**Hand-over after the visit: benchtop XYZ dispensing gantry**

The customer sells laboratory equipment from a catalogue. Their buyers are battery and materials labs that write electrode slurry or paste onto flat substrates, mostly by hand today. They want an enclosed benchtop machine and expect to sell about 100 a year. It sits in the middle of the price range: cost matters, but not ahead of an even bead.

**The work**
- It dispenses from a standard air-driven 30 cc barrel: 25.4 mm across, Luer lock outlet with a 10.5 mm collar.
- The nozzle must reach all of a 180 x 125 mm substrate up to 10 mm thick, and lift 35 mm clear of it.
- Travel speed is 300 mm/s in both level directions and 30 mm/s up and down.
- The head must carry a 2 kg tool, and the work table 5 kg.
- Positions must repeat within 0.05 mm.

**The room**
- Benches are 600 mm deep, with cupboards 900 mm above them. The machine must fit there with its enclosure open as well as shut.
- Width is at most 520 mm.
- Two people lift it, so 50 kg at most.
- The lab supplies 230 V mains (350 W at most for us) and air at 0.6 MPa.

**Use**
- The user must see the bead being laid.
- With the enclosure open or the stop pressed, nothing may move or dispense, whatever the software does.
- The opening part must stay wherever the hand leaves it.
- Syringes burst or get knocked over. A full one must not reach the electrics.
- Labs have no fitter. A technician with hex keys must be able to clean and grease the machine, and get at its electrics, without taking the axes apart.

## Design

## What the brief fixes

The head carries a 2 kg tool, about 0.5 kg of slide and 1.6 kg of carriage, so about 4.1 kg moves left to right. The table weighs about 2.4 kg and carries 5 kg. I allow 0.1 s to reach 300 mm/s, which is 3 m/s². The 520 mm width decides where the X motor goes.

## Who moves what

The work moves front to back (Y). The syringe moves left to right (X) and up and down (Z) on a fixed bridge.

| Choice | Taken | Rejected, and why |
|---|---|---|
| Y motion | moving table, one central screw | Travelling bridge: driven at one side it racks; driven at both it needs a second screw and motor. The head's leads would also have to follow two level motions. |
| X motor | above the module, by belt | In line: 402 mm of module + 42 housing + 90 motor and encoder = 534 mm, over the width before any case |
| X and Y drive | ball screw, 10 mm lead | Belt on a 20-tooth, 3 mm pulley: 60 mm a turn over 4000 counts is 0.015 mm a count, almost a third of the 0.05 mm allowed; the screw gives 0.0025 mm |
| Z drive | motor whose shaft is a Tr8 x 2 screw | Ball screw: it runs back under load, so it needs a brake, and a coupling adds height |
| Base plate | aluminium, 10 mm | Steel: about 7.5 kg more, which leaves almost nothing of the 50 kg |

The strokes are 200 x 150 x 50 mm. The platen is 220 x 142 mm. The nozzle passes its front and rear edges by 4 mm and stops 10 mm short of each side, where the clamp and jack screws are.

## A bridge that keeps the nozzle's height

Four 25 mm steel posts stand on the base plate, and two caps join them to a 400 x 100 x 15 mm beam. The head's 40 N, taken at the nozzle 150 mm from the beam's middle, twists the beam. At mid-span the tip dips about 0.03 mm: 40 x 150 / 2 x 184 / (26,000 x 101,900) x 150. A 10 mm beam would dip about 0.1 mm. The module base is screwed to the beam and helps.

Both level axes use the same extruded base with two size 12 rails, and share carriage, idle plate and bearing housing. Dowels set the end plates' bearings parallel to the rails. The plates stand 0.3 mm clear of the face behind them, so the dowels alone set their height.

## Force on each axis

Thrust is 2π x torque x efficiency / lead, at half the holding torque. At top speed I count on a third of that.

| Axis | Needed | Rated | At top speed |
|---|---|---|---|
| X | (4.1 kg + 12.5 kg for rotor and screw) x 3 = 50 N, plus seals | 420 N | 140 N |
| Y | (7.4 + 9.2 kg) x 3 = 50 N, plus seals | 320 N | 107 N |
| Z | 2.5 kg x 9.81 = 25 N, plus seals | 90 N | 30 N |

Z is thin at full speed. Its screw is only about 30 % efficient, so it holds the load with the power off.

## Holding the syringe

The barrel's cone sits on a reamed eye, which sets centre and height, and a slit ring clamps the barrel above. On the lower stop the tip is 0.1 mm over the bare platen. Four jack screws level the platen and four cap screws hold it.

## Slurry above, electrics below

The table's supports rise through two deck slots. Under each slot the base plate has a gutter of 38 x 328 x 3 mm, or 37 cc, which takes a full syringe. The slots are open at the rear, so the deck draws out forward under the platen after 14 screws and lays the Y axis bare.

The supply, drivers, relay, controller board, air filter and valve stand on a drawer that slides out backward after four screws. Service loops let the leads follow it.

## Hood and safety circuit

The control panel leans back 18 degrees, so the screen faces up towards the user. The hood has a 380 x 240 mm window and swings 180 degrees onto the roof. The pin stands 499 mm above the bench and the hood's lower edge is 393 mm from it, so the swing peaks at 892 mm. With roof, hinges and hood 5 mm higher, the edge would pass 902 mm and strike the cupboards.

Two 4.5 N m friction hinges hold the hood. Even with all its 1.9 kg at the middle of the front sheet, 0.25 m from the pin, it needs only 4.7 N m.

A coded guard switch and the stop button lie in series in both channels of a safety relay. The relay cuts the three drivers and the air valve, and the valve then vents the barrel.

## Pieces and processes at 100 a year

No mould pays at this volume. Sheet is cut and bent, plates are milled, and only the two module sections get extrusion dies.

| Pieces | Material | Process and what it asks |
|---|---|---|
| Case, cable box, tray | steel DC01, 1.5 to 2 mm | laser, brake, powder coat; inside radius of one thickness |
| Drawer | galvanised steel, 2 mm | laser, one bend; left bare for earthing |
| Decks, hood | aluminium 5052, 3 and 2 mm | laser, powder coat; the hood is also bent and welded |
| Posts, legs | steel 11SMnPb30 | turned from 25 mm bright bar |
| Module bases and covers | aluminium 6063 | extruded, sawn; the bases have 0.5 mm of stock on the faces milled later |
| Base plate, saddle | aluminium 6061 | laser-cut, then milled |
| Beam | aluminium 6061 | sawn bar, faced and drilled |
| End plates, carriages, post caps, stop blocks, motor slide, belt cover, coupling housing, header, platen and its supports, Z parts, holder | aluminium 6061 | milled |
| Bearing housings | aluminium 6061 | turned; spigot and seat in one chucking |
| Grips | PA12 | powder printed |
| Fascia, window | acrylic | laser |
| Controller board | FR4 | two-layer circuit board |

Bought: motors with encoders, drivers, rails, ball screws, bearings, belt, coupling, hinges, 24 V supply, relay, valve and regulator.

## Leads to a moving head

A drag chain behind the bridge carries the Z motor, encoder and sensor leads and the air tube. It ends on a cable box on the carriage. The box passes the X motor 4 mm clear above and below. Keyed M8 plugs let the head and the X motor come off.

## Building and servicing

1. Build the Y axis on the base plate, add the posts and set it on the legs.
2. Add saddle, front panel, decks and platen.
3. Add caps and beam, then the X axis and the Z unit.
4. On each ball screw, run the nut to the idle end before tightening it, so that it settles on the screw's line.
5. Add chain, X motor and belt, then walls, shells and roof.
6. Slide in the drawer, wired on the bench, and hang the hood.

A hatch in the left side reaches the X belt.

## Check against the brief

| Target | Verdict |
|---|---|
| Standard 30 cc barrel | met at nominal size: 25.5 mm ring for 25.4, 10.7 mm eye for the 10.5 mm collar; the barrel's tolerance is to be confirmed |
| 180 x 125 mm substrate | met: 200 x 142 mm of platen |
| 10 mm thick, 35 mm lift | met at the nozzle: 40 mm; the Z unit's fixed base stays 13 mm above the work |
| 300 mm/s, 5 kg table, 2 kg tool | met by calculation on X and Y |
| 30 mm/s in Z with 2 kg | to be tested: 25 N plus seals against about 30 N; if it stalls, the Z motor must be a stronger one |
| Repeat within 0.05 mm | to be tested |
| Width 520 mm | met: 464 mm over the screw heads |
| 600 mm bench, 900 mm height | met: 552 mm deep and 807 mm high with the hood open, and 892 mm high at the peak of its swing |
| 50 kg | estimated at 42 kg; to be weighed |
| 230 V, 350 W | met: about 8.6 A x 24 V = 206 W of load, which stays under 350 W at the mains if the supply is over 59 % efficient |
| Air at 0.6 MPa | met by the filter (1 MPa) and valve (0.7 MPa); the ratings of the regulator's inlet and the barrel are to be confirmed |
| View of the bead | met: from the front, the line of sight through the window to the tip is free from 7 to 60 degrees above level |
| Even bead | not shown: its width has to be measured along full strokes and at corners, where the axes slow down |
| No motion or air when open or stopped | missed until the hood's lower edge has risen about 14 mm and come 18 mm forward, where the guard switch is sure to be off; met by the circuit from there on; stopping time to be tested. A finger fits through that gap and the platen comes within 10 mm of the hood's front, so the switch must be off before the gap passes 6 mm (ISO 13857). A coded magnet that is on within 5 mm and off beyond 15 needs 10 mm of travel wherever it sits. Before release a switch with a tongue and positive opening has to be worked out: its type, its place at the front, and a tongue that follows the hood's arc |
| Hood stays put | met: 9 N m against 4.7 |
| Full syringe kept off the electrics | met under the slots on a level bench: 37 cc for 30; the deck's seams, post holes and two cable bushings have no gutter, and the bushings open through the base plate onto the drawer. Raised rims round these openings have to be worked out, then tested |
| Cleaning, greasing and electrics with hex keys | met for the deck, and for the electrics once the machine is turned on the bench, as the drawer needs 400 mm behind it; X and Y are greased through the gaps beside their covers, which stay on, to be tested |
| Middle price | not costed; parts, dies and assembly have to be priced at 100 a year, and the customer asked for a target |

The model still has the coded magnetic guard switch.

Weak spots I accept:
- There is no tip sensor, so a nozzle of another length is taught by hand.
- The plate behind the syringe hangs only 4 mm above the tip, so the work must be flat.
- The open hood reaches 69 mm behind the rear wall.

design.py (build123d, millimetres) builds the pieces and their assembly, and ends with product, the parts list, where each made piece names the folder of its shop programs. Its other words: bodies: what moves as one, the first standing still; joins: how the copies of a body hold; joints: a tree, each at 0 in the pose drawn; stops: copies that meet at the end of a range; couples: gears, screws, belts and cables; cables: drawn only; order: each copy with the way it comes from, and how far; show: about six seconds of the product at work; slings: cloth or cord fast to two bodies; yearly: how many are made in a year; spec: the ratings, loads, sizes and flows of such a product; drives: what moves each axis; tools: tool points with their payload; unit: two parts of one bought reducer or screw. Part 1 of 5:

FILE: design.py
"""Benchtop XYZ dispensing gantry: the platen moves in Y, an air-driven syringe in X and Z."""
import math

from build123d import *


X, Y, Z = Vector(1, 0, 0), Vector(0, 1, 0), Vector(0, 0, 1)
SIDES = (-1, 1)
LOW, HIGH = (Align.CENTER, Align.CENTER, Align.MIN), (Align.CENTER, Align.CENTER, Align.MAX)

# Metric screws (ISO 273 clearance holes; heads as diameter, height, key)
PITCH = {3: 0.5, 4: 0.7, 5: 0.8, 6: 1, 8: 1.25}
CORE = {3: 2.5, 4: 3.3, 5: 4.2, 6: 5, 8: 6.8}
CLEAR = {3: 3.4, 4: 4.5, 5: 5.5, 6: 6.6, 8: 9}
COUNTERBORE = {3: 6, 4: 8, 5: 9.5, 8: 14}
CAP_HEAD = {3: (5.5, 3, 2.5), 4: (7, 4, 3), 5: (8.5, 5, 4), 8: (13, 8, 6)}
BUTTON_HEAD = {3: (5.7, 1.65, 2), 4: (7.6, 2.2, 2.5)}
SUNK_HEAD, SUNK_KEY = 2.24, {3: 2, 4: 2.5, 5: 3}
HEX_NUT = {3: (5.5, 2.4), 4: (7, 3.2)}
NYLON_NUT = {3: (5.2, 4.4, 4), 4: (6.6, 5.6, 5)}  # collar at its foot and top, height
CLINCH_HOLE, CLINCH_SHANK, CLINCH_D, CLINCH_H = 4.2, 0.9, 6.3, 1.5  # self-clinching M3 nuts and standoffs
WASHER = (4.3, 9, 0.8)
LEAD_IN = 0.5
# Dowels m6, by diameter: half of each is pressed into one part; the other part has a hole for the first of a pair and a slot for the second
DOWEL_L, DOWEL_PRESS, DOWEL_SLIP, DOWEL_ROOM, DOWEL_FLOAT = {3: 8, 4: 12}, {3: 2.98, 4: 3.98}, {3: 3.02, 4: 4.02}, {3: 4.5, 4: 6.5}, 2

# Case
WIDTH, DECK_Z, ROOF_Z, REAR_Y = 460, 190, 493, 427
LEAN = 18  # control panel, pillars and hood lean back
SHEET, GAP = 1.5, 0.2  # bends on the brake have an inside radius of one thickness
BEND, LIP = 2 * SHEET, 18
TAPE_T = 0.2  # elastic acrylic tape bonds fascia, window and grips to the sheet, and lets them grow with heat
EDGE_BREAK = 0.2  # on the cut edges of the case that a hand meets; the large sheets are brushed
HALF = WIDTH / 2
INSIDE = HALF - SHEET
FOOT_D, FOOT_H, FOOT_STUD = 30, 20, 20
FLOOR_T, FLOOR_HALF, FLOOR_FRONT, BAY_HALF, BAY_FRONT = 2, 199, -52, 150, 105  # the drawer closes its bay
FLOOR_Z = FOOT_H + FLOOR_T
ROLL_R = 30
DECK_T, DECK_FRONT = 3, 5
DECK_UNDER = DECK_Z - DECK_T
WALL_Y = REAR_Y - SHEET  # inner face of the rear wall
SLOT_X, SLOT_W, SLOT_FROM, SLOT_TO = 98, 28, 27, 338
SEAM_FRONT, SEAM_X, SEAM_IN, SEAM_BACK, SEAM_GAP = 147, 200.4, 165, 369, 0.3  # the deck parts from the rear deck along the pillars and behind the bridge
PILLAR_Y, PILLAR_X, PILLAR_BACK, PILLAR_H = 148, 201, 245, 285
PILLAR_WEB_Z = 350  # the web between pillar and inner wall ends here
RETURN_TOP, RETURN_L = 259, 16  # above the grip the pillar folds back along the shell
TENON_Y, TENON_L = 170, 20  # holds the pillar's foot in a slot of the deck
GRIP_X, GRIP_DEEP, GRIP_LOW, GRIP_HIGH, GRIP_TOP, GRIP_WALL = 208, 22, 14, 149, 179, 2.5
SIN, COS = math.sin(math.radians(LEAN)), math.cos(math.radians(LEAN))
UP, OUT = Vector(0, SIN, COS), Vector(0, -COS, SIN)  # along a leaning face, and square to it
PANEL = Plane((0, 0, DECK_Z), X, OUT)
PILLAR = Plane((0, PILLAR_Y, DECK_Z), X, OUT)

# Control panel; places are across and up the slope from the deck's edge
FASCIA_T, FASCIA_TOP, FASCIA_BOTTOM, FASCIA_R = 2, -19, -177.5, 30
FASCIA_OUT = TAPE_T + FASCIA_T
SCREEN_W, SCREEN_H, SCREEN_AT, SCREEN_DEEP = 150, 96, -80, 12
SCREEN_STUDS = [(sx * 81, SCREEN_AT + sy * 42) for sx in SIDES for sy in SIDES]
BUTTONS, BUTTON_D = [(-119, -107), (119, -107), (174, -107)], 22  # start, pause, reset
STOP_AT, STOP_D = (174, -53), 16
REGULATOR_AT, REGULATOR_D = (-170, -63), 30
MAGNET_X, MAGNET_AT, MAGNET_L, MAGNET_W, MAGNET_T, MAGNET_PITCH = 212, 218, 38, 10, 3, 20
HOOD_SWITCH_AT, HOOD_SWITCH_D = (-220, 276), 8
GUARD_Y, GUARD_L, GUARD_H, GUARD_T, GUARD_PITCH = 63, 36, 26, 18, 22  # coded safety switch under the deck and its magnet in the hood
GUARD_Z, GUARD_MAGNET_Z = DECK_UNDER - GAP - GUARD_H / 2, DECK_Z + 1 + GUARD_H / 2
GUARD_STUDS, GUARD_MAGNET_STUDS = ([(GUARD_Y + s * GUARD_PITCH / 2, z) for s in SIDES] for z in (GUARD_Z, GUARD_MAGNET_Z))
HATCH_Y, HATCH_Z, HATCH_W, HATCH_H, HATCH_LEDGE = 280, 342, 62, 208, 12  # in the left side, over the X belt

# Header and hood
HEADER_TOP, HEADER_T = 320, 12
RECESS_HALF, RECESS_FROM, RECESS_DEEP, RECESS_R = 192, 289, 2, 8
HINGE_X, HINGE_L, HINGE_LEAF, HINGE_T, HINGE_BARREL, HINGE_GAP, HINGE_R = 99, 80, 31, 3, 9, 0.5, 9
HINGE_SCREW_X, HINGE_SCREW_Y = 25, -21
HINGE_Z, HOOD_TOP, HOOD_T, HOOD_RIM, HOOD_SILL, HOOD_GAP = 499, 495, 2, 24, 12, 1
STRIKE_X, STRIKE_AT, STRIKE_W, STRIKE_L = 216, 241, 20, 88  # steel on the hood's rims, for the magnets and the hood switch
RIM_OUT = MAGNET_T + SHEET
CORNER_FROM, CORNER_TO, CORNER_LEG = 112, 228, 16  # angles welded into the hood's top corners
HOOD_SWING = 180  # open, its top rests on the roof's bumpers
WINDOW_W, WINDOW_H, WINDOW_AT, WINDOW_T, WINDOW_LAP = 380, 240, 165, 3, 12
BUMPER_D, BUMPER_H = 20, 2 * HINGE_Z - HOOD_TOP - ROOF_Z
BUMPERS = [(s * 217, 370, ROOF_Z) for s in SIDES]

# Frame
PLATE_Z, PLATE_T, PLATE_HALF, PLATE_NOSE, PLATE_FRONT, PLATE_BACK = 107, 10, 212, 124, 12, 412
SKIM = 0.5  # milled off every face that a rail or a module lies on
GUTTER_W, GUTTER_FROM, GUTTER_TO, GUTTER_DEEP = 38, 20, 348, 3  # under each slot; 37 cc take a whole syringe
POST_D, POST_X, POST_YS, POST_TOP, POST_THREAD = 25, 184, (341, 396), 284, 23
NECK_D, POST_NECK, LEG_NECK = 16, 4, 2.5
POSTS = [(s * POST_X, y) for s in SIDES for y in POST_YS]  # the rear pair
FRONT_LEG, REAR_LEG = (150, 70), (POST_X, sum(POST_YS) / 2)
LEGS = [(s * x, y) for s in SIDES for x, y in (FRONT_LEG, REAR_LEG)]
LEG_L, POST_L = PLATE_Z - PLATE_T - FLOOR_Z, POST_TOP - PLATE_Z + 2 * POST_NECK
DECK_SPACERS = [(s * x, y) for s in SIDES for x, y in ((194, 195), (145, 362), (46, 351))]
REAR_SPACERS = [(s * x, y) for s in SIDES for x, y in ((207, 215), (207, 308), (150, 400))]  # the first and last pair
SPACERS = DECK_SPACERS + REAR_SPACERS
CAP_W, CAP_L, CAP_H, CAP_SINK, CAP_STEP_Y, CAP_STEP, CAP_DOWEL_H = 30, 90, 71, 17, 40, 20, 27
BEAM_L, BEAM_H, BEAM_T = 400, 100, 15
BRIDGE_TOP = POST_TOP + CAP_H
GROMMETS, GROMMET_HOLE = [(-85, 387), (-115, 387)], 25  # a driver's plug passes them

# Linear module, the same for X and Y: u runs from the drive plate, v across, w up from the base's back
MODULE_HALF, BASE_H, TROUGH_HALF, TROUGH_FLOOR = 50, 24, 22, 5
RAIL_V, SCREW_W, END_T = 32, 27, 12
COVER_W, COVER_T, COVER_FLAT, COVER_HALF, COVER_DROP, COVER_SCREW_V = 55, 2, 29, 40, 8, 17.5
STEP_V, STEP_W, STEP_R = 28, 46, 3
MOUNT_V, MOUNT_SINK = 44, 4.5
END_SCREWS = [(s * MOUNT_V, w) for s in SIDES for w in (6, 18)]
END_DOWELS = [(s * MOUNT_V, 12) for s in SIDES]  # they set the bearings' line parallel to the rails
END_RELIEF = 0.3
BUFFER_V, BUFFER_W, BUFFER_D, BUFFER_L, BUFFER_STEM = 36, 39, 10, 16, 6
STOP_L, STOP_HALF, STOP_H, STOP_BUFFER_H, STOP_SCREW_V, STOP_SINK = 22, 18, 15, 10, 11, 3.5  # stop blocks in the X trough
CARRIAGE_L, CARRIAGE_T, EAR_V, EAR_HALF, EAR_W, BLOCK_U = 80, 8, 42, 53, 64, 22
EAR_SCREWS = [(su * 34, sv * (EAR_V + EAR_HALF) / 2) for su in SIDES for sv in SIDES]
EAR_DOWELS = [(22, s * (EAR_V + EAR_HALF) / 2) for s in SIDES]
BOX_SCREW_US, BOX_SCREW_W = (-22, 0), 53
# Ball screw 12 x 10 with a flanged nut
SCREW_D, SCREW_LEAD, JOURNAL_D, SHAFT_D, SHAFT_FLAT = 12, 10, 10, 8, 3.5
NUT_D, NUT_L, NUT_FLANGE, NUT_FLANGE_T, NUT_FLATS, NUT_CIRCLE = 24, 42, 40, 10, 30, 32
NUT_BOSS_HALF, NUT_BOSS_W, NUT_BOSS_L = 17, 11, 40
NUT_BORE = NUT_D + 0.5  # the nut settles on the screw's line before its flange is tightened
# Bearings 7900 (10 x 22 x 6) and 608 (8 x 22 x 7)
BEARING_D, FIXED_B, FLOATING_B = 22, 6, 7
HOUSING_D, HOUSING_T, SPIGOT_D, SPIGOT_L, HOUSING_LIP, HOUSING_CIRCLE, SLIDE_FIT = 42, 9, 28, 5.8, 18.5, 35, 0.02
LOCK_NUT_D, LOCK_NUT_T = 17, 7
CLAMP_GAP = 0.3  # under the housing's flange, so that its screws clamp the outer rings
# Miniature rails: width, height, hole pitch, counterbore depth; blocks: height, gap, width, length, steel length, holes along, across, depth
RAIL_12, BLOCK_12 = (12, 8, 25, 4.5), (13, 3, 27, 34.7, 21.7, 15, 20, 3.5)
RAIL_9, BLOCK_9 = (9, 6.5, 20, 3.5), (10, 2, 20, 39.9, 29.9, 16, 15, 3)
CARRIAGE_W = BASE_H + BLOCK_12[0]
# NEMA 23 and NEMA 14 faces: frame, screw square, pilot
NEMA_23, NEMA_14 = (57, 47.14, 38.1), (35.2, 26, 22)
MOTOR_FLANGE = 5
SENSOR_L, SENSOR_W, SENSOR_T, SENSOR_HOLE, SENSOR_TOP = 23, 8, 7.4, 6, CARRIAGE_W - 1
FLAG_V, FLAG_L, FLAG_LOW, FLAG_TOP, FLAG_SCREW_WS = 60, 16, 26, 53, (41.5, 48.5)  # passes 1.1 over the home sensor
FLAG_SCREW_V = (EAR_V + EAR_HALF) / 2

# X axis; its stroke lies evenly about the platen's middle
X_START, X_BACK, X_HEIGHT, X_LENGTH, HEAD_X, X_RANGE = -178, 307, 305, 378, -80, (-20, 180)
X_MODULE = Plane((X_START, X_BACK, X_HEIGHT), X, -Y).location
X_CARRIAGE_U, X_MOUNT_US, X_DOWEL_US, X_SENSOR_U = HEAD_X - X_START, (18, 202, 343), (60, 300), 42
X_RAIL_U, X_RAIL_L = 195.5, 364
X_STOP_US = (X_CARRIAGE_U + X_RANGE[0] + CARRIAGE_L / 2 - NUT_BOSS_L - BUFFER_L, X_CARRIAGE_U + X_RANGE[1] + CARRIAGE_L / 2 + NUT_FLANGE_T + BUFFER_L)
X_MOTOR_L, X_ENCODER_L, X_MOTOR_SHAFT, SLIDE_T, DRIVE_TOP = 70, 20, 30, 6, 124
BELT_PITCH, BELT_W, PULLEY_TEETH, BELT_CENTRES = 3, 9, 20, 87  # HTD 3M
PULLEY_HUB_D, PULLEY_HUB, PULLEY_FLANGE, PULLEY_FACE, PULLEY_U = 18, 7.5, 1.2, 10.3, -13.5
PULLEY_L = PULLEY_HUB + 2 * PULLEY_FLANGE + PULLEY_FACE
BELT_COVER_T, BELT_COVER_WALL, TENSION = 26, 3, 6
SLIDE_SCREWS = [(BELT_CENTRES + sv * 18, SCREW_W + sw * 16) for sv in SIDES for sw in SIDES]
BELT_COVER_SCREWS = [(-33, SCREW_W), (DRIVE_TOP - 5, 5), (DRIVE_TOP - 5, COVER_W - 5)]

# Y axis; all but the platen and its supports lies under the deck
Y_START, Y_LENGTH, Y_RANGE = 288, 262, (-25, 125)  # the nozzle passes both edges of the platen by 4
Y_MODULE = Plane((0, Y_START, PLATE_Z - SKIM), -Y, Z).location
Y_CARRIAGE_U = Y_LENGTH - BUFFER_L - CARRIAGE_L / 2 + Y_RANGE[0]
Y_MOUNT_US, Y_DOWEL_US, Y_SENSOR_U, Y_RAIL_L = (20, 125, 230), (60, 200), 244, 250
Y_MOTOR_L, Y_ENCODER_L, Y_MOTOR_SHAFT, COUPLING_D, COUPLING_L = 56, 20, 21, 20, 25
COUPLING_GAP, COUPLING_HUB = 4, 8  # each shaft ends in its hub, short of the cuts
COUPLING_SCREWS = (COUPLING_HUB / 2, COUPLING_L - COUPLING_HUB / 2)
LANTERN_L, REGISTER_D, REGISTER_L = COUPLING_GAP + COUPLING_L - COUPLING_HUB + Y_MOTOR_SHAFT, 26, 2
SADDLE_Y, SADDLE_Z, SADDLE_L, SADDLE_T = Y_START - Y_CARRIAGE_U, PLATE_Z - SKIM + EAR_W, 96, 8
PLATEN_W, PLATEN_L, PLATEN_T, PLATEN_R, PLATEN_Y, PLATEN_Z = 220, 142, 14, 6, 115, 215
SUPPORT_X, SUPPORT_W, CLAMP_Y, JACK_Y, SUPPORT_SCREW_Y = 101, 16, 61.5, 48.5, 30
SUPPORT_FOOT, SUPPORT_NOSE = 76, 9.5  # the noses pass over the deck; the foot stops a finger's 25 short of the slot's end
SUPPORT_H = PLATEN_Z - PLATEN_T - SADDLE_Z - SADDLE_T

# Z unit: x across, h up from the X screw, d forward from the Z base's face
Z_BASE_T, Z_BASE_HALF, Z_BASE_TAIL, Z_TAIL_HALF = 8, 40, -67, 31
TIP_Z, TIP_CLEAR, Z_STROKE = 218, 0.1, 50  # on the lower stop the nozzle just clears the bare platen
Z_RANGE = tuple(round(PLATEN_Z + TIP_CLEAR + rise - TIP_Z, 1) for rise in (0, Z_STROKE))
HEAD_Y = X_BACK - EAR_W - Z_BASE_T
Z_UNIT = Plane((HEAD_X, HEAD_Y, X_HEIGHT), X, -Y).location
Z_RAIL_X, Z_RAIL_H, Z_RAIL_L, Z_BLOCK_H = 25, -14, 95, -35
Z_LEDGE_W, Z_LEDGE_H = 2, 1  # each rail lies against a ledge
LUG_HALF, LUG_BOTTOM, LUG_TOP, LUG_GAP, Z_STOP_T, Z_STOP_H = 7.5, -58, -50, 1, 6, 5  # a lug on the slide runs between two stops on the base
Z_KEEPERS = [(s * 32, 36.5) for s in SIDES]  # screw heads keep the blocks on their rails while the slide is off
Z_SCREW_D, Z_SCREW_LEAD, Z_SCREW_L, Z_SCREW_OUT = 8, 2, 92, 22.5  # Tr8 x 2
Z_NUT_D, Z_NUT_L, Z_NUT_FLANGE, Z_NUT_FLANGE_T, Z_NUT_CIRCLE = 10.2, 15, 22, 3.5, 16
MOUNT_HALF, MOUNT_H, MOUNT_T, MOUNT_OUT, MOUNT_SCREW_X, MOUNT_CHAMFER = 18, 38, 14, 42, 11, 1.2
Z_MOTOR_L, Z_ENCODER_L = 40, 32
Z_SENSOR_X, Z_SENSOR_H, Z_TARGET_H, LEAD_NOTCH_W, LEAD_NOTCH_L = 0, 13, -27.5, 6, 14.5
WING_HALF, WING_T, WING_TOP, WING_BOTTOM, WING_CHAMFER, BOSS_HALF, BOSS_OUT = 37, 6, -21, -64, 12, 14, 36
FRONT_HALF, FRONT_T, FRONT_TOP, FRONT_BOTTOM = 28, 14, -13, -83
FRONT_SCREWS = [(s * 9, h) for s in SIDES for h in (-39, -55)]
HOLDER_HALF, HOLDER_T, HOLDER_TOP, HOLDER_BOTTOM, RING_HALF, RING_T, RING_OUT = 22, 5, -15, -76, 16.7, 10, 86
HOLDER_SCREWS, HOLDER_TRIM = [(s * 15, h) for s in SIDES for h in (-32, -71)], 3
SLIT_X, SLIT_W, PINCH_AT = -6, 2, (HOLDER_TOP - RING_T / 2, 3.5)
# 30 cc dispensing barrel with a Luer lock outlet
SYRINGE_OUT, BARREL_D, BARREL_BORE, BARREL_L, NOZZLE_L, BARREL_PLAY = 70, 25.4, 22.6, 118.5, 11, 0.1
COLLAR_D, COLLAR_L, CONE_L = 10.5, 12, 5
EYE_D, EYE_BORE, EYE_BOTTOM = 14.5, COLLAR_D + GAP, -73
EYE_TOP = round(TIP_Z + NOZZLE_L + COLLAR_L + CONE_L * (EYE_BORE + 2 * LEAD_IN - COLLAR_D) / (BARREL_D - COLLAR_D) - X_HEIGHT, 2)
BARREL_OUT = SYRINGE_OUT - BOSS_OUT - FRONT_T  # from the holder's back
ADAPTER_W, ADAPTER_D, ADAPTER_T, ADAPTER_STEM, PISTON_AT, PISTON_L = 52, 29, 4.5, 25, 79, 22
SYRINGE = Pos(HEAD_X, HEAD_Y - SYRINGE_OUT, TIP_Z + NOZZLE_L)

# Drag chain, cable box and air coupler
TRAY_T, TRAY_FROM, TRAY_TO, TRAY_FRONT, TRAY_BACK, TRAY_SCREW_XS = 2, -200, 215, 309, 364, (-150, 0, 150)
CHAIN_Y, CHAIN_W, CHAIN_H, CHAIN_R, CHAIN_WALL, LOOP_X = 343, 30, 20, 34.5, 1.5, 82
CHAIN_LOWER, CHAIN_BEND, CHAIN_UPPER, CHAIN_TONGUE = 5, 5, 5, 14  # links; length of the end brackets
CHAIN_PITCH = math.pi * CHAIN_R / CHAIN_BEND
CHAIN_Z = BRIDGE_TOP + TRAY_T
BOX_TOP, BOX_BOTTOM = CHAIN_Z + 2 * CHAIN_R, X_HEIGHT + EAR_HALF
BOX_LEFT, BOX_RIGHT, BOX_EAVE, BOX_BACK, BOX_SIDE = -63, 4, -70, 362, 79
BOX_SEAM_X, BOX_SEAM_LOW, BOX_SEAM_HIGH = -12, 371, 416  # the side wall folds round into the front
BOX_ARM_X = -24  # under the chain the roof ends with the end bracket, clear of the bend
BOX_GROMMET_AT, BOX_GROMMET_HOLE = (-47, 392), 16
CHAIN_BUSH_AT, CHAIN_BUSH_HOLE = (-53, CHAIN_Y), 25
COUPLER_AT, COUPLER_TURN, COUPLER_L, COUPLER_D, COUPLER_H, COUPLER_STEM = (-62, 247), 26, 40, 11, 11.5, 10
CHAIN_FIXED = [(LOOP_X - CHAIN_LOWER * CHAIN_PITCH - CHAIN_TONGUE / 2, CHAIN_Y + s * 11) for s in SIDES]
CHAIN_MOVING = [(LOOP_X - CHAIN_UPPER * CHAIN_PITCH - CHAIN_TONGUE / 2, CHAIN_Y + s * 11) for s in SIDES]
# Two brackets carry the M8 sockets of the head and of the X motor
BRACKET_HALF, BRACKET_FOOT, BRACKET_H, PLUG_H, PLUG_PITCH, PLUG_D, PLUG_L, PLUG_BACK = 24, 19, 41, 32.5, 16, 8, 38, 10
BRACKET_STUDS = [(s * PLUG_PITCH / 2, -13) for s in SIDES]
HEAD_BRACKET, MOTOR_BRACKET = Pos(-32, 308, BOX_TOP - SHEET) * Rot(0, 180, 0), Pos(-176, 335, CHAIN_Z) * Rot(0, 0, 90)

# Electrics and air parts stand on a drawer, whose upturned end is the connector panel
DRAWER_T, DRAWER_FRONT, DRAWER_SHOULDER, DRAWER_TOP, DRAWER_OPENING = 2, 30, 86, 112, 96
DRAWER_NOSE, DRAWER_HALF = (x - NECK_D / 2 - 0.5 for x, _ in (FRONT_LEG, REAR_LEG))
DRAWER_Y, DRAWER_Z = REAR_Y + DRAWER_T, FLOOR_Z + DRAWER_T
DRAWER_SCREWS = [(x, 104) for x in (-160, -55, 55, 160)]
SUPPLY_AT = (112, 237)
SUPPLY_SCREWS = [(SUPPLY_AT[0] + sx * 25, SUPPLY_AT[1] + sy * 75) for sx in SIDES for sy in SIDES]
DRIVERS, DRIVER_PITCH = [(-111, y) for y in (125, 225, 325)], 112  # Z, X, Y
RELAY_AT, RELAY_PITCH = (8, 180), 82
FUSES_AT, FUSES_PITCH, FUSE_WAY = (18, 266), 56, 8
VALVE_AT, GAUGE_AT, FILTER_AT, AIR_PITCH, PORT_Z = (-33, 255), (-33, 305), (34, 358), 28, 14
BOARD_AT, BOARD_W, BOARD_L, BOARD_T, BOARD_LIFT = (8, 75), 120, 80, 1.6, 8
BOARD_HOLES = [(sx * (BOARD_W / 2 - 5), sy * (BOARD_L / 2 - 5)) for sx in SIDES for sy in SIDES]
SOCKETS = {"supply": (43, 32), "fan": (28, 33), "valve": (16, 33), "pressure": (2, 33), "relay": (-14, 33), "usb": (-32, 33),
           "z driver": (-53, -18), "x driver": (-53, 0), "y driver": (-53, 18), "x home": (53, 14), "y home": (53, 0), "z home": (53, -14),
           "screen": (0, -33), "start": (-30, -33), "pause": (26, -33), "hood": (43, -33)}
VALVE_PLUG_PITCH = 3.96  # JST VH
EARTH_BAR_AT, EARTH_BAR_PITCH, EARTH_WAY, EARTH_WASHER = (160, 280), 80, 9, 0.5  # on the base plate, under the deck
EARTH_BAR_SCREWS = [(EARTH_BAR_AT[0], EARTH_BAR_AT[1] + s * EARTH_BAR_PITCH / 2) for s in SIDES]
EARTH_DRAWER = {"inlet": (160, 383), "supply": (160, 364), "link": (100, 364)}
EARTH_FLOOR, EARTH_REAR, EARTH_SHELL, EARTH_PANEL, EARTH_PLATE = (188, 400), (160, 160), (330, 145), (110, -150), (180, 225)
INLET_AT, USB_AT, AIR_INLET_AT, FAN_AT = (135, 62), (75, 62), (FILTER_AT[0], DRAWER_Z + PORT_Z), (-45, 62)
FAN_SCREWS = [(FAN_AT[0] + sx * 25, FAN_AT[1] + sz * 25) for sx in SIDES for sz in SIDES]
INLET_SCREWS = [(INLET_AT[0] + s * 20, INLET_AT[1]) for s in SIDES]
DRAWER_UNITS = ([(x + s * DRIVER_PITCH / 2, y) for x, y in DRIVERS for s in SIDES] + [(RELAY_AT[0], RELAY_AT[1] + s * RELAY_PITCH / 2) for s in SIDES]
                + [(x + s * AIR_PITCH / 2, y) for x, y in (VALVE_AT, GAUGE_AT, FILTER_AT) for s in SIDES]
                + [(FUSES_AT[0], FUSES_AT[1] + s * FUSES_PITCH / 2) for s in SIDES])
BOARD_POSTS = [(BOARD_AT[0] + x, BOARD_AT[1] + y) for x, y in BOARD_HOLES]

# Screws of the case
DECK_FRONT_SCREWS = [(s * x, 15) for s in SIDES for x in (56, 148)]
DECK_SIDE_X, DECK_SIDE_YS = 220, (30, 96)
WALL_FOOT_X, WALL_FOOT_YS = 218, (325, 405)
LINER_SCREWS = [(y, z) for y in (270, 400) for z in (230, 470)]
PANEL_SIDE_SCREWS, PANEL_SIDE_IN = (-40, -120), -11
PILLAR_SIDE_SCREWS, PILLAR_SIDE_IN = (192, 250), -9.5
FRONT_FOOT_SCREWS = [(x, -40) for x in (-110, 0, 110)]
REAR_FOOT_SCREWS, REAR_TAB = [(s * 188, FOOT_H + 11) for s in SIDES], 22
REAR_TOP_SCREWS = [(s * 70, ROOF_Z - 10) for s in SIDES]
FLANGE_X, REAR_SCREW_ZS, ROOF_SCREW_YS = 219, (70, 270, 470), (280, 400)
HEADER_SCREWS, HEADER_END_SCREWS = [(x, 307) for x in (-170, 0, 170)], (294, 307)
HATCH_SCREWS = [(HATCH_Y + sy * 14, HATCH_Z + sz * (HATCH_H - HATCH_LEDGE) / 2) for sy in SIDES for sz in SIDES]


def at_z(points, z):
    return [(x, y, z) for x, y in points]


def at_y(points, y):
    return [(x, y, z) for x, z in points]


def at_x(points, x):
    return [(x, y, z) for y, z in points]


def square(side, a=0, b=0):
    return [(a + sa * side / 2, b + sb * side / 2) for sa in SIDES for sb in SIDES]


def diagonal(circle, a=0, b=0):
    """Four places at 45 degrees on a bolt circle."""
    return square(circle / math.sqrt(2), a, b)


def lean(face, x, up, out=0):
    """A point on a leaning face."""
    return face.origin + X * x + UP * up + OUT * out


def profile(face, up, out=0):
    """The same point seen from the side."""
    return lean(face, 0, up, out).Y, lean(face, 0, up, out).Z


def slope_to(z, out=0):
    """How far up a leaning face the height z lies."""
    return (z - DECK_Z - out * SIN) / COS


def setback(angle, t=SHEET):
    """From the outer corner of a bend to where the flat begins."""
    return 2 * t * math.tan(math.radians(angle / 2))


def rail_holes(rail, length):
    count = int((length - 10) // rail[2]) + 1
    return [(k - (count - 1) / 2) * rail[2] for k in range(count)]


def block_holes(block):
    return [(sa * block[5] / 2, sb * block[6] / 2) for sa in SIDES for sb in SIDES]


def mount_holes(us):
    return [(u, s * MOUNT_V) for u in us for s in SIDES]


def dowel_holes(us):
    return [(u, -MOUNT_V) for u in us]


def bracket_studs(bracket):
    return [tuple((bracket * Pos(at)).position)[:2] for at in BRACKET_STUDS]


PANEL_SIDE_HOLES = [profile(PANEL, up, PANEL_SIDE_IN) for up in PANEL_SIDE_SCREWS]
PILLAR_SIDE_HOLES = [profile(PILLAR, up, PILLAR_SIDE_IN) for up in PILLAR_SIDE_SCREWS]
HEADER_END_HOLES = [profile(PILLAR, up, -HEADER_T / 2) for up in HEADER_END_SCREWS]
REAR_SCREWS = [(s * FLANGE_X, z) for s in SIDES for z in REAR_SCREW_ZS] + REAR_TOP_SCREWS + REAR_FOOT_SCREWS
X_STOP_SCREWS = [(u + su * STOP_L / 2, sv * STOP_SCREW_V) for u, su in zip(X_STOP_US, SIDES) for sv in SIDES]
HINGE_OUT = MAGNET_T - HINGE_T - HINGE_GAP / 2
HINGE_POCKET = HINGE_T + HINGE_GAP / 2 - HINGE_OUT
HINGE_UP = slope_to(HINGE_Z, HINGE_OUT)
HINGE_PIN = lean(PILLAR, 0, HINGE_UP, HINGE_OUT)
HINGE_SCREWS = [(s * HINGE_X + k * HINGE_SCREW_X, HINGE_UP + HINGE_SCREW_Y) for s in SIDES for k in SIDES]
HOOD_OPEN = Pos(HINGE_PIN) * Rot(-HOOD_SWING, 0, 0) * Pos(-HINGE_PIN)
CARRIAGE_SCREWS = [(su * BLOCK_U + u, sv * RAIL_V + v) for su in SIDES for sv in SIDES for u, v in block_holes(BLOCK_12)]
WING_SCREWS = [(s * Z_RAIL_X + x, Z_BLOCK_H + h) for s in SIDES for h, x in block_holes(BLOCK_9)]
CAP_SCREWS = [(s * 9, POST_TOP + z) for s in SIDES for z in (12, 42)]
CAP_TOPS = list(zip(POST_YS, (CAP_H, CAP_H - CAP_STEP)))
SADDLE_SCREWS, SADDLE_DOWELS = ([(v, SADDLE_Y - u) for u, v in places] for places in (EAR_SCREWS, EAR_DOWELS))
BEAM_DOWELS, Z_BASE_DOWELS = [(s * POST_X, BEAM_T, CAP_DOWEL_H - CAP_H) for s in SIDES], at_z(EAR_DOWELS[::-1], -Z_BASE_T)
BOX_SCREWS = [(HEAD_X + u, X_BACK - BOX_SCREW_W) for u in BOX_SCREW_US]


# ---------------------------------------------------------------- features
def facing(points, out):
    """Places at the points whose z looks out of the work."""
    return [Plane(Vector(p), z_dir=out).location for p in points]


def slab(x0, x1, y0, y1, z0, z1, mode=Mode.ADD):
    with Locations(((x0 + x1) / 2, (y0 + y1) / 2, (z0 + z1) / 2)):
        Box(abs(x1 - x0), abs(y1 - y0), abs(z1 - z0), mode=mode)


def pins(points, out, d, length):
    with Locations(*facing(points, out)):
        Cylinder(d / 2, length, align=LOW)


def drilled(points, out, d, depth):
    with Locations(*facing(points, out)):
        Cylinder(d / 2, depth, align=HIGH, mode=Mode.SUBTRACT)


def coned(points, out, d, mouth):
    with Locations(*facing(points, out)):
        Cone(d / 2, mouth / 2, (mouth - d) / 2, align=HIGH, mode=Mode.SUBTRACT)


def tapped(points, out, m, depth):
    """A blind thread, drilled three pitches deeper."""
    drilled(points, out, m, depth)
    drilled(points, out, CORE[m], depth + 3 * PITCH[m])


def counterbored(points, out, m, sink, depth):
    drilled(points, out, CLEAR[m], depth)
    drilled(points, out, COUNTERBORE[m], sink)


def countersunk(points, out, m, depth):
    drilled(points, out, CLEAR[m], depth)
    coned(points, out, CLEAR[m], SUNK_HEAD * m)


def seat(points, out, d, depth):
    """A bore with its lead-in."""
    drilled(points, out, d, depth)
    coned(points, out, d, d + 2 * LEAD_IN)


def reamed(points, out, d, depth):
    """A blind fit, drilled 1 deeper."""
    drilled(points, out, d, depth)
    drilled(points, out, round(d - 0.2, 1), depth + 1)


def slotted(points, out, along, d, length, depth):
    with BuildSketch(*[Plane(Vector(p), along, out) for p in points]) as slots:
        SlotCenterToCenter(length, d)
    extrude(slots.sketch, depth, dir=-out, mode=Mode.SUBTRACT)


def dowel_seats(points, out, d):
    reamed(points, out, DOWEL_PRESS[d], DOWEL_L[d] / 2)


def hole_and_slot(pair, out, d):
    """Takes a pair of dowels: the hole locates, and the slot, which points at it, clocks."""
    hole, slot = (Vector(p) for p in pair)
    reamed([hole], out, DOWEL_SLIP[d], DOWEL_ROOM[d])
    slotted([slot], out, slot - hole, DOWEL_SLIP[d], DOWEL_FLOAT, DOWEL_ROOM[d])


def outline(plane, corners):
    """A sketch through the corners; a third number rounds that corner."""
    with BuildSketch() as shape:
        with BuildLine():
            Polyline(*[c[:2] for c in corners], close=True)
        make_face()
        for x, y, r in (c for c in corners if len(c) > 2):
            fillet(shape.vertices().sort_by_distance((x, y, 0))[0], r)
    return plane * shape.sketch


def prism(plane, corners, amount, mode=Mode.ADD):
    extrude(outline(plane, corners), amount, dir=plane.z_dir, mode=mode)


def both_sides(half):
    """The corners of a symmetric outline from those of its right half."""
    return half + [(-c[0], *c[1:]) for c in half[::-1] if c[0]]


def window(plane, x, y, width, height, radius, amount):
    prism(plane, [(x + sx * width / 2, y + sy * height / 2, radius) for sx, sy in ((-1, -1), (1, -1), (1, 1), (-1, 1))], amount, Mode.SUBTRACT)


def flange(a, b, back, out, length=0, t=SHEET):
    """A bend whose outer corner runs from a to b. The wall lies toward back; the flange stands length toward out."""
    a, b, angle = Vector(a), Vector(b), math.radians(back.get_angle(out))
    middle, flat = (back + out).normalized(), 2 * t / math.tan(angle / 2)
    centre = a + middle * (2 * t / math.sin(angle / 2))
    start, end = a + back * flat, a + out * flat
    inward = (centre - end) / 2
    with BuildLine() as section:
        ThreePointArc(start, centre - middle * 2 * t, end)
        Polyline(end, *([a + out * length, a + out * length + inward] if length else []), end + inward)
        ThreePointArc(end + inward, centre - middle * t, (start + centre) / 2)
        Line((start + centre) / 2, start)
    extrude(Face(section.wire()), (b - a).length, dir=(b - a).normalized())


def break_edges(panel, t, size):
    """Chamfers a sheet's outline and openings on both faces; round holes keep their edges for clinch nuts and screws."""
    if size:
        cut_faces = panel.faces().filter_by(lambda face: 2 * face.area < t * sum(edge.length for edge in face.edges()))
        rims = {edge: face for face in cut_faces for edge in face.edges() if not edge.is_closed}
        corners = [(edge, Plane(edge @ 0, skin.normal_at(edge @ 0) + rims[edge].normal_at(edge @ 0), edge % 0))
                   for skin in panel.faces() if skin not in cut_faces for edge in skin.edges() if edge in rims]
        with BuildSketch() as section:
            Rectangle(size * math.sqrt(2), 2 * size)
        add([sweep(across * section.sketch, edge, mode=Mode.PRIVATE) for edge, across in corners], mode=Mode.SUBTRACT)


# ---------------------------------------------------------------- case
def make_floor(edge_break=EDGE_BREAK):
    """Steel floor on whose two arms the drawer slides; the fan draws through its slots"""
    back = WALL_Y - 2 * FLOOR_T
    with BuildPart() as floor:
        prism(Plane.XY.offset(FOOT_H), both_sides([(FLOOR_HALF, FLOOR_FRONT, 3), (FLOOR_HALF, back), (BAY_HALF, back, 3), (BAY_HALF, BAY_FRONT, 10)]), FLOOR_T)
        for x, _ in REAR_FOOT_SCREWS:
            flange((x - REAR_TAB / 2, WALL_Y, FOOT_H), (x + REAR_TAB / 2, WALL_Y, FOOT_H), -Y, Z, LIP, FLOOR_T)
        drilled(at_y(REAR_FOOT_SCREWS, WALL_Y), Y, CLINCH_HOLE, FLOOR_T)
        drilled(at_z(LEGS, FLOOR_Z), Z, CLEAR[8], FLOOR_T)
        drilled(at_z(FRONT_FOOT_SCREWS, FLOOR_Z), Z, CLEAR[3], FLOOR_T)
        drilled(at_z([EARTH_FLOOR], FLOOR_Z), Z, 4, FLOOR_T)
        with BuildSketch(Plane.XY.offset(FOOT_H)):
            with GridLocations(12, 1, 21, 1):
                SlotOverall(40, 4, rotation=90)
        extrude(amount=FLOOR_T, mode=Mode.SUBTRACT)
        break_edges(floor, FLOOR_T, edge_break)
    return floor.part


def make_drawer(edge_break=EDGE_BREAK):
    """Wired and piped on the bench, it slides in from behind; its end has the mains inlet, USB, air inlet and fan grille"""
    face, back = Plane.XZ.offset(-DRAWER_Y), DRAWER_Y - 2 * DRAWER_T
    with BuildPart() as drawer:
        prism(Plane.XY.offset(FLOOR_Z), both_sides([(DRAWER_NOSE, DRAWER_FRONT, 15), (DRAWER_NOSE, DRAWER_SHOULDER, 2), (DRAWER_HALF, DRAWER_SHOULDER, 10),
                                                    (DRAWER_HALF, back)]), DRAWER_T)
        flange((-DRAWER_HALF, DRAWER_Y, FLOOR_Z), (DRAWER_HALF, DRAWER_Y, FLOOR_Z), -Y, Z, DRAWER_TOP - FLOOR_Z, DRAWER_T)
        drilled(at_z(SUPPLY_SCREWS, DRAWER_Z), Z, CLEAR[4], DRAWER_T)
        drilled(at_z(DRAWER_UNITS, DRAWER_Z), Z, 3, DRAWER_T)
        drilled(at_z(BOARD_POSTS, DRAWER_Z), Z, CLINCH_HOLE, DRAWER_T)
        drilled(at_z(EARTH_DRAWER.values(), DRAWER_Z), Z, 4, DRAWER_T)
        window(face, *INLET_AT, 27.5, 47.5, 1, DRAWER_T)
        with BuildSketch(face):
            with Locations(FAN_AT):
                for k in range(-3, 4):
                    with Locations((0, 7 * k)):
                        SlotOverall(2 * round(math.sqrt(27 ** 2 - (7 * k) ** 2)), 4)
        extrude(amount=DRAWER_T, mode=Mode.SUBTRACT)
        drilled(at_y(FAN_SCREWS, DRAWER_Y), Y, CLEAR[4], DRAWER_T)
        drilled(at_y([USB_AT], DRAWER_Y), Y, 22.2, DRAWER_T)
        drilled(at_y([AIR_INLET_AT], DRAWER_Y), Y, 14.2, DRAWER_T)
        drilled(at_y(INLET_SCREWS, DRAWER_Y), Y, CLINCH_HOLE, DRAWER_T)
        drilled(at_y(DRAWER_SCREWS, DRAWER_Y), Y, CLEAR[3], DRAWER_T)
        break_edges(drawer, DRAWER_T, edge_break)
    return drawer.part


def grip_corners():
    return [profile(PILLAR, GRIP_LOW, -GRIP_DEEP), profile(PILLAR, GRIP_HIGH, -GRIP_DEEP), profile(PILLAR, GRIP_TOP)]


def side_shell():
    """White side that rolls under to meet the floor and is notched for the grip."""
    bottom, top, back = FOOT_H - SHEET, ROOF_Z - SHEET, WALL_Y - BEND
    roll_z, shelf = bottom + ROLL_R, DECK_UNDER - BEND
    with BuildPart() as skin:
        prism(Plane.XZ.offset(-back), [(0, bottom), (HALF, bottom, ROLL_R), (HALF, 2 * roll_z), (0, 2 * roll_z)], 2 * REAR_Y)
        split(bisect_by=PANEL, keep=Keep.BOTTOM)
    with BuildPart() as shell:
        thicken(skin.faces().filter_by(GeomType.CYLINDER)[0], -SHEET)
        prism(Plane.YZ.offset(INSIDE), [profile(PANEL, slope_to(roll_z)), (back, roll_z), (back, top - BEND), profile(PILLAR, slope_to(top - BEND)),
                                        *grip_corners()[::-1], (PILLAR_Y, DECK_Z + SHEET), (PILLAR_Y, shelf), profile(PANEL, slope_to(shelf))], SHEET)
        for start, end in ((8, GUARD_Y - GUARD_L / 2 - 6), (GUARD_Y + GUARD_L / 2 + 6, PILLAR_Y - 4)):
            flange((HALF, start, DECK_UNDER), (HALF, end, DECK_UNDER), -Z, -X, LIP)
        flange((HALF, 266, top), (HALF, REAR_Y - LIP - 2, top), -Z, -X, LIP)
        flange((HALF, WALL_Y, roll_z + 4), (HALF, WALL_Y, top - 4), -Y, -X, LIP)
        drilled([(DECK_SIDE_X, y, DECK_UNDER) for y in DECK_SIDE_YS] + [(FLANGE_X, y, top) for y in ROOF_SCREW_YS], Z, CLINCH_HOLE, SHEET)
        drilled([(FLANGE_X, WALL_Y, z) for z in REAR_SCREW_ZS], Y, CLINCH_HOLE, SHEET)
        drilled(at_x(LINER_SCREWS + PILLAR_SIDE_HOLES + PANEL_SIDE_HOLES, HALF), X, CLEAR[3], SHEET)
        drilled(at_x(HEADER_END_HOLES, HALF), X, CLEAR[4], SHEET)
        drilled(at_x([EARTH_SHELL], HALF), X, 4, SHEET)
    return shell.part


def make_right_shell(edge_break=EDGE_BREAK):
    with BuildPart() as shell:
        add(side_shell())
        drilled(at_x(GUARD_STUDS, HALF), X, 3, SHEET)
        break_edges(shell, SHEET, edge_break)
    return shell.part


def mirrored(piece):
    with BuildPart() as other:
        add(mirror(piece, Plane.YZ, mode=Mode.PRIVATE))
    return other.part


def make_left_shell(edge_break=EDGE_BREAK):
    with BuildPart() as shell:
        add(mirrored(side_shell()))
        window(Plane.YZ.offset(-HALF), HATCH_Y, HATCH_Z, HATCH_W + 1, HATCH_H + 1, 3.5, SHEET)
        break_edges(shell, SHEET, edge_break)
    return shell.part


def make_belt_hatch():
    """Lies flush in the left shell; through its opening the X belt is tensioned and changed"""
    with BuildPart() as hatch:
        with BuildSketch():
            RectangleRounded(HATCH_W, HATCH_H, 3)
        extrude(amount=SHEET)
        drilled([(y - HATCH_Y, z - HATCH_Z, SHEET) for y, z in HATCH_SCREWS], Z, CLEAR[3], SHEET)
    return hatch.part


def make_right_wall(edge_break=EDGE_BREAK):
    """Black inner wall, folded forward into the leaning pillar."""
    edge, top, web, back = INSIDE - GAP, PILLAR_H - GAP, PILLAR_BACK - SHEET, WALL_Y - BEND - 5
    low = slope_to(DECK_Z, -BEND) + GAP
    tenon = [(TENON_Y + sy * TENON_L / 2, z) for sy, z in ((-1, DECK_Z), (-1, DECK_UNDER), (1, DECK_UNDER), (1, DECK_Z))]
    with BuildPart() as wall:
        prism(Plane.YZ.offset(PILLAR_X), [profile(PILLAR, low, -BEND), (lean(PILLAR, 0, low, -BEND).Y + 2, DECK_Z), *tenon, (PILLAR_BACK - BEND, DECK_Z),
            (PILLAR_BACK - BEND, PILLAR_WEB_Z + 3),
                                          (PILLAR_BACK, PILLAR_WEB_Z + 3), (PILLAR_BACK, lean(PILLAR, 0, top, -10).Z), profile(PILLAR, top, -BEND)], SHEET)
        flange(lean(PILLAR, PILLAR_X, low), lean(PILLAR, PILLAR_X, top), -OUT, X)
        prism(PILLAR.offset(-SHEET), [(PILLAR_X + BEND, low), (GRIP_X, low), (GRIP_X, GRIP_TOP), (INSIDE - BEND, GRIP_TOP), (INSIDE - BEND, RETURN_TOP + 2),
            (edge, RETURN_TOP + 2), (edge, top), (PILLAR_X + BEND, top)], SHEET)
        flange(lean(PILLAR, INSIDE, GRIP_TOP), lean(PILLAR, INSIDE, RETURN_TOP), -X, -OUT, RETURN_L)
        flange((PILLAR_X, PILLAR_BACK, DECK_Z + BEND), (PILLAR_X, PILLAR_BACK, PILLAR_WEB_Z), -Y, X, INSIDE - BEND - PILLAR_X)
        flange((INSIDE, web, DECK_Z + BEND), (INSIDE, web, PILLAR_WEB_Z), -X, Y)
        prism(Plane.YZ.offset(INSIDE), [(web + BEND, DECK_Z + BEND), (back, DECK_Z + BEND), (back, ROOF_Z - 5), (PILLAR_BACK + 18, ROOF_Z - 5),
            (web + BEND, ROOF_Z - 50)], -SHEET)
        flange((INSIDE, 262, DECK_Z), (INSIDE, back - 4, DECK_Z), Z, -X, LIP)
        flange((INSIDE, back + BEND, DECK_Z + BEND + 1), (INSIDE, back + BEND, ROOF_Z - 5), -Y, -X, LIP)  # hides the shell's white flange
        drilled([(WALL_FOOT_X, y, DECK_Z) for y in WALL_FOOT_YS], -Z, CLEAR[3], SHEET)
        drilled(at_x(LINER_SCREWS + PILLAR_SIDE_HOLES, INSIDE), X, CLINCH_HOLE, SHEET)
        drilled([lean(PILLAR, MAGNET_X, MAGNET_AT + s * MAGNET_PITCH / 2) for s in SIDES], OUT, CLINCH_HOLE, SHEET)
        break_edges(wall, SHEET, edge_break)
    return wall.part


def make_left_wall(edge_break=EDGE_BREAK):
    with BuildPart() as wall:
        add(mirrored(make_right_wall(edge_break=0)))
        drilled([lean(PILLAR, *HOOD_SWITCH_AT)], OUT, HOOD_SWITCH_D + GAP, SHEET)
        opening = HATCH_H / 2 - HATCH_LEDGE
        slab(-INSIDE, 2 * BEND - INSIDE, PILLAR_BACK - SHEET, HATCH_Y + HATCH_W / 2, HATCH_Z - opening, HATCH_Z + opening, Mode.SUBTRACT)
        drilled(at_x(HATCH_SCREWS, -INSIDE), -X, CLINCH_HOLE, SHEET)
        break_edges(wall, SHEET, edge_break)
    return wall.part


def make_right_grip():
    """Green scoop in the pillar's edge, where a hand takes the hood."""
    toe, back, top = (PILLAR_Y + 1, DECK_Z + SHEET), -GRIP_DEEP - GRIP_WALL, GRIP_TOP - GAP
    rear = [profile(PILLAR, top, -4), profile(PILLAR, GRIP_HIGH + 1, back), profile(PILLAR, slope_to(DECK_Z, back), back)]
    cheek = PILLAR_X + SHEET + TAPE_T
    with BuildPart() as grip:
        prism(Plane.YZ.offset(GRIP_X + GAP), [(toe[0], DECK_Z), toe, *grip_corners()[:2], profile(PILLAR, top), *rear], INSIDE - GRIP_X - 2 * GAP)
        prism(Plane.YZ.offset(cheek), [profile(PILLAR, slope_to(DECK_Z, -BEND), -BEND), profile(PILLAR, top, -BEND), *rear], GRIP_X + GAP - cheek)
    return grip.part


def make_left_grip():
    return mirrored(make_right_grip())


def control_holes(out, depth):
    window(PANEL.offset(out - depth), 0, SCREEN_AT, SCREEN_W + 0.6, SCREEN_H + 0.6, 1, depth)
    drilled([lean(PANEL, *at, out) for at in BUTTONS], OUT, BUTTON_D + GAP, depth)
    drilled([lean(PANEL, *STOP_AT, out)], OUT, STOP_D + GAP, depth)
    drilled([lean(PANEL, *REGULATOR_AT, out)], OUT, REGULATOR_D + 0.5, depth)


def make_front_panel():
    """Green steel panel behind the fascia; its top band stays in view."""
    edge, top, bottom = INSIDE - GAP, slope_to(DECK_UNDER), slope_to(FLOOR_Z)
    with BuildPart() as panel:
        prism(PANEL.offset(-SHEET), both_sides([(edge - BEND, bottom + setback(90 + LEAN), 24), (edge - BEND, top - setback(90 - LEAN))]), SHEET)
        flange(lean(PANEL, BEND - edge, top), lean(PANEL, edge - BEND, top), -UP, Y, 8)
        flange(lean(PANEL, -175, bottom), lean(PANEL, 175, bottom), UP, Y, 22)
        for s in SIDES:
            slab(s * STEP_V, s * GRIP_X, DECK_FRONT, 23, DECK_UNDER - SHEET, DECK_UNDER)  # open over the Y cover's screws
            flange(lean(PANEL, s * edge, -145), lean(PANEL, s * edge, -8), X * -s, -OUT, LIP)
            drilled([lean(PANEL, s * edge, up, PANEL_SIDE_IN) for up in PANEL_SIDE_SCREWS], X * s, CLINCH_HOLE, SHEET)
        control_holes(0, SHEET)
        drilled([lean(PANEL, *at) for at in SCREEN_STUDS], OUT, 3, SHEET)
        drilled([lean(PANEL, *EARTH_PANEL)], OUT, 4, SHEET)
        drilled(at_z(DECK_FRONT_SCREWS, DECK_UNDER), Z, CLINCH_HOLE, SHEET)
        drilled(at_z(FRONT_FOOT_SCREWS, FLOOR_Z), -Z, CLINCH_HOLE, SHEET)
    return panel.part

def make_fascia():
    with BuildPart() as fascia:
        prism(PANEL.offset(TAPE_T), both_sides([(INSIDE - GAP, FASCIA_BOTTOM, FASCIA_R), (INSIDE - GAP, FASCIA_TOP)]), FASCIA_T)
        control_holes(FASCIA_OUT, FASCIA_T)
    return fascia.part


def deck_seam(gap=0):
    """The right half of the deck's rear edge, or of the rear deck's front edge that gap behind it."""
    outer, inner = SLOT_X + SLOT_W / 2 - gap, SLOT_X - SLOT_W / 2 + gap
    corners = [(INSIDE - GAP, SEAM_FRONT), (SEAM_X + gap, SEAM_FRONT), (SEAM_X + gap, POST_YS[0]), (SEAM_IN + gap, POST_YS[0]), (SEAM_IN + gap, SEAM_BACK),
               (outer, SEAM_BACK), (outer, SLOT_TO), (inner, SLOT_TO), (inner, SEAM_BACK)]
    return [(x, y + gap) for x, y in corners]


def make_deck(edge_break=EDGE_BREAK):
    """Its slots are open behind, so that it draws out forward from under the platen and lays the Y axis bare for greasing and cleaning."""
    with BuildPart() as deck:
        prism(Plane.XY.offset(DECK_UNDER), both_sides([(INSIDE - GAP, DECK_FRONT, 1), *deck_seam()]), DECK_T)
        slotted([(s * SLOT_X, (SLOT_FROM + SEAM_BACK) / 2, DECK_Z) for s in SIDES], Z, Y, SLOT_W, SEAM_BACK - SLOT_FROM - SLOT_W, DECK_T)
        drilled(at_z(POSTS[::2], DECK_Z), Z, POST_D + 1, DECK_T)
        countersunk(at_z(DECK_SPACERS + DECK_FRONT_SCREWS + [(s * DECK_SIDE_X, y) for s in SIDES for y in DECK_SIDE_YS], DECK_Z), Z, 3, DECK_T)
        break_edges(deck, DECK_T, edge_break)
    return deck.part


def make_rear_deck():
    """Stays round the posts and under the inner walls; its two tongues close the ends of the slots."""
    with BuildPart() as deck:
        prism(Plane.XY.offset(DECK_UNDER), both_sides([*deck_seam(SEAM_GAP)[::-1], (INSIDE - GAP, WALL_Y - 2, 1)]), DECK_T)
        for s in SIDES:
            slab(s * SEAM_X, s * (PILLAR_X + DECK_T), TENON_Y - TENON_L / 2 - GAP, TENON_Y + TENON_L / 2 + GAP, DECK_UNDER, DECK_Z, Mode.SUBTRACT)
        drilled(at_z(POSTS, DECK_Z), Z, POST_D + 1, DECK_T)
        drilled(at_z(GROMMETS, DECK_Z), Z, GROMMET_HOLE, DECK_T)
        drilled([(s * WALL_FOOT_X, y, DECK_Z) for s in SIDES for y in WALL_FOOT_YS], Z, 3, DECK_T)
        countersunk(at_z(REAR_SPACERS, DECK_Z), Z, 3, DECK_T)
    return deck.part


def make_rear_wall(edge_break=EDGE_BREAK):
    """Flat cover, notched for the drawer; only its earth wire hangs on it"""
    bottom, notch = FOOT_H - SHEET, DRAWER_HALF + 0.5
    with BuildPart() as wall:
        prism(Plane.XZ.offset(-REAR_Y), both_sides([(notch, DRAWER_OPENING, 2), (notch, bottom, 2), (HALF, bottom, ROLL_R), (HALF, ROOF_Z, 3)]), SHEET)
        drilled(at_y(DRAWER_SCREWS, REAR_Y), Y, CLINCH_HOLE, SHEET)
        drilled(at_y(REAR_SCREWS, REAR_Y), Y, CLEAR[3], SHEET)
        drilled(at_y([EARTH_REAR], REAR_Y), Y, 4, SHEET)
        break_edges(wall, SHEET, edge_break)
    return wall.part


def make_roof(edge_break=EDGE_BREAK):
    """Roof, folded down behind the header and inside the rear wall"""
    corner, half = slope_to(ROOF_Z, -HEADER_T), HALF - LIP - 4
    with BuildPart() as roof:
        slab(-HALF, HALF, lean(PILLAR, 0, corner, -HEADER_T).Y + setback(90 - LEAN), WALL_Y - BEND, ROOF_Z - SHEET, ROOF_Z)
        flange(lean(PILLAR, -200, corner, -HEADER_T), lean(PILLAR, 200, corner, -HEADER_T), Y, -UP, 24)
        flange((-half, WALL_Y, ROOF_Z), (half, WALL_Y, ROOF_Z), -Y, -Z, LIP)
        drilled(at_y(REAR_TOP_SCREWS, WALL_Y), Y, CLINCH_HOLE, SHEET)
        drilled([(s * FLANGE_X, y, ROOF_Z) for s in SIDES for y in ROOF_SCREW_YS], Z, CLEAR[3], SHEET)
        drilled([lean(PILLAR, *at, -HEADER_T) for at in HEADER_SCREWS], OUT, CLEAR[3], SHEET)
        break_edges(roof, SHEET, edge_break)
    return roof.part


def make_header():
    """White bar between the shells, over the opening, with a sunk field and a pocket for each hinge."""
    with BuildPart() as header:
        slab(-INSIDE, INSIDE, PILLAR_H, HEADER_TOP, -HEADER_T, 0)
        window(Plane.XY, 0, RECESS_FROM + 30, 2 * RECESS_HALF, 60, RECESS_R, -RECESS_DEEP)
        for s in SIDES:
            window(Plane.XY, s * HINGE_X, round(HINGE_UP - HINGE_LEAF) - 1 + 30, HINGE_L + 2, 60, HINGE_R + 1, -HINGE_POCKET)
            tapped([(s * INSIDE, up, -HEADER_T / 2) for up in HEADER_END_SCREWS], X * s, 4, 10)
        drilled(at_z(HINGE_SCREWS, 0), Z, 4, HEADER_T)
        countersunk(at_z(HEADER_SCREWS, -RECESS_DEEP), Z, 3, HEADER_T)
    return header.part


def make_hood(edge_break=EDGE_BREAK):
    """Aluminium hood, drawn shut; the strikes on its rims close on the magnets"""
    bend, corner, hinge_side = 2 * HOOD_T, slope_to(HOOD_TOP), slope_to(HOOD_TOP, MAGNET_T)
    sill = lean(PANEL, 0, HOOD_GAP)
    low, high, flat, rim = HOOD_GAP + setback(90 + LEAN, HOOD_T), corner - setback(90 - LEAN, HOOD_T), HALF - bend, RIM_OUT + bend
    front, rear = lean(PANEL, 0, corner), lean(PILLAR, 0, hinge_side, MAGNET_T)
    with BuildPart() as hood:
        prism(PANEL.offset(-HOOD_T), both_sides([(flat, low), (flat, high)]), HOOD_T)
        flange(front - X * (flat - 1), front + X * (flat - 1), -UP, Y, rear.Y - front.Y - setback(90 + LEAN, HOOD_T), HOOD_T)
        flange(sill - X * (HALF - HOOD_RIM), sill + X * (HALF - HOOD_RIM), UP, Y, HOOD_SILL, HOOD_T)
        flange(rear - X * 200, rear + X * 200, -Y, -UP, 27, HOOD_T)
        for s in SIDES:
            flange(lean(PANEL, s * HALF, low), lean(PANEL, s * HALF, high - 1), X * -s, -OUT, 0, HOOD_T)
            prism(Plane.YZ.offset(s * HALF), [(sill.Y + 2 * bend, DECK_Z + 1), profile(PANEL, low, -bend), profile(PANEL, high - 1, -bend),
                (front.Y + 5, HOOD_TOP), profile(PILLAR, slope_to(HOOD_TOP, rim), rim),
                                              profile(PILLAR, slope_to(DECK_Z + 1, rim), rim)], -s * HOOD_T)
            flange(lean(PILLAR, s * HALF, 5, RIM_OUT), lean(PILLAR, s * HALF, hinge_side - 6, RIM_OUT), OUT, X * -s, HOOD_RIM, HOOD_T)
        window(PANEL, 0, WINDOW_AT, WINDOW_W, WINDOW_H, 15, -HOOD_T)
        drilled([lean(PILLAR, *at, MAGNET_T) for at in HINGE_SCREWS], -OUT, CLEAR[4], HOOD_T)
        drilled(at_x(GUARD_MAGNET_STUDS, HALF), X, 3, HOOD_T)
        break_edges(hood, HOOD_T, edge_break)
    return hood.part


def make_hood_corner():
    with BuildPart() as angle:
        half = (CORNER_TO - CORNER_FROM) / 2
        flange((0, -half, 0), (0, half, 0), -X, -Z, CORNER_LEG, HOOD_T)
        slab(-CORNER_LEG, -2 * HOOD_T, -half, half, -HOOD_T, 0)
    return angle.part


def make_hood_strike():
    with BuildPart() as strike:
        with BuildSketch():
            RectangleRounded(STRIKE_W, STRIKE_L, 2)
        extrude(amount=SHEET)
    return strike.part


def make_hood_window():
    with BuildPart() as pane:
        with BuildSketch():
            RectangleRounded(WINDOW_W + 2 * WINDOW_LAP, WINDOW_H + 2 * WINDOW_LAP, 20)
        extrude(amount=WINDOW_T)
    return pane.part
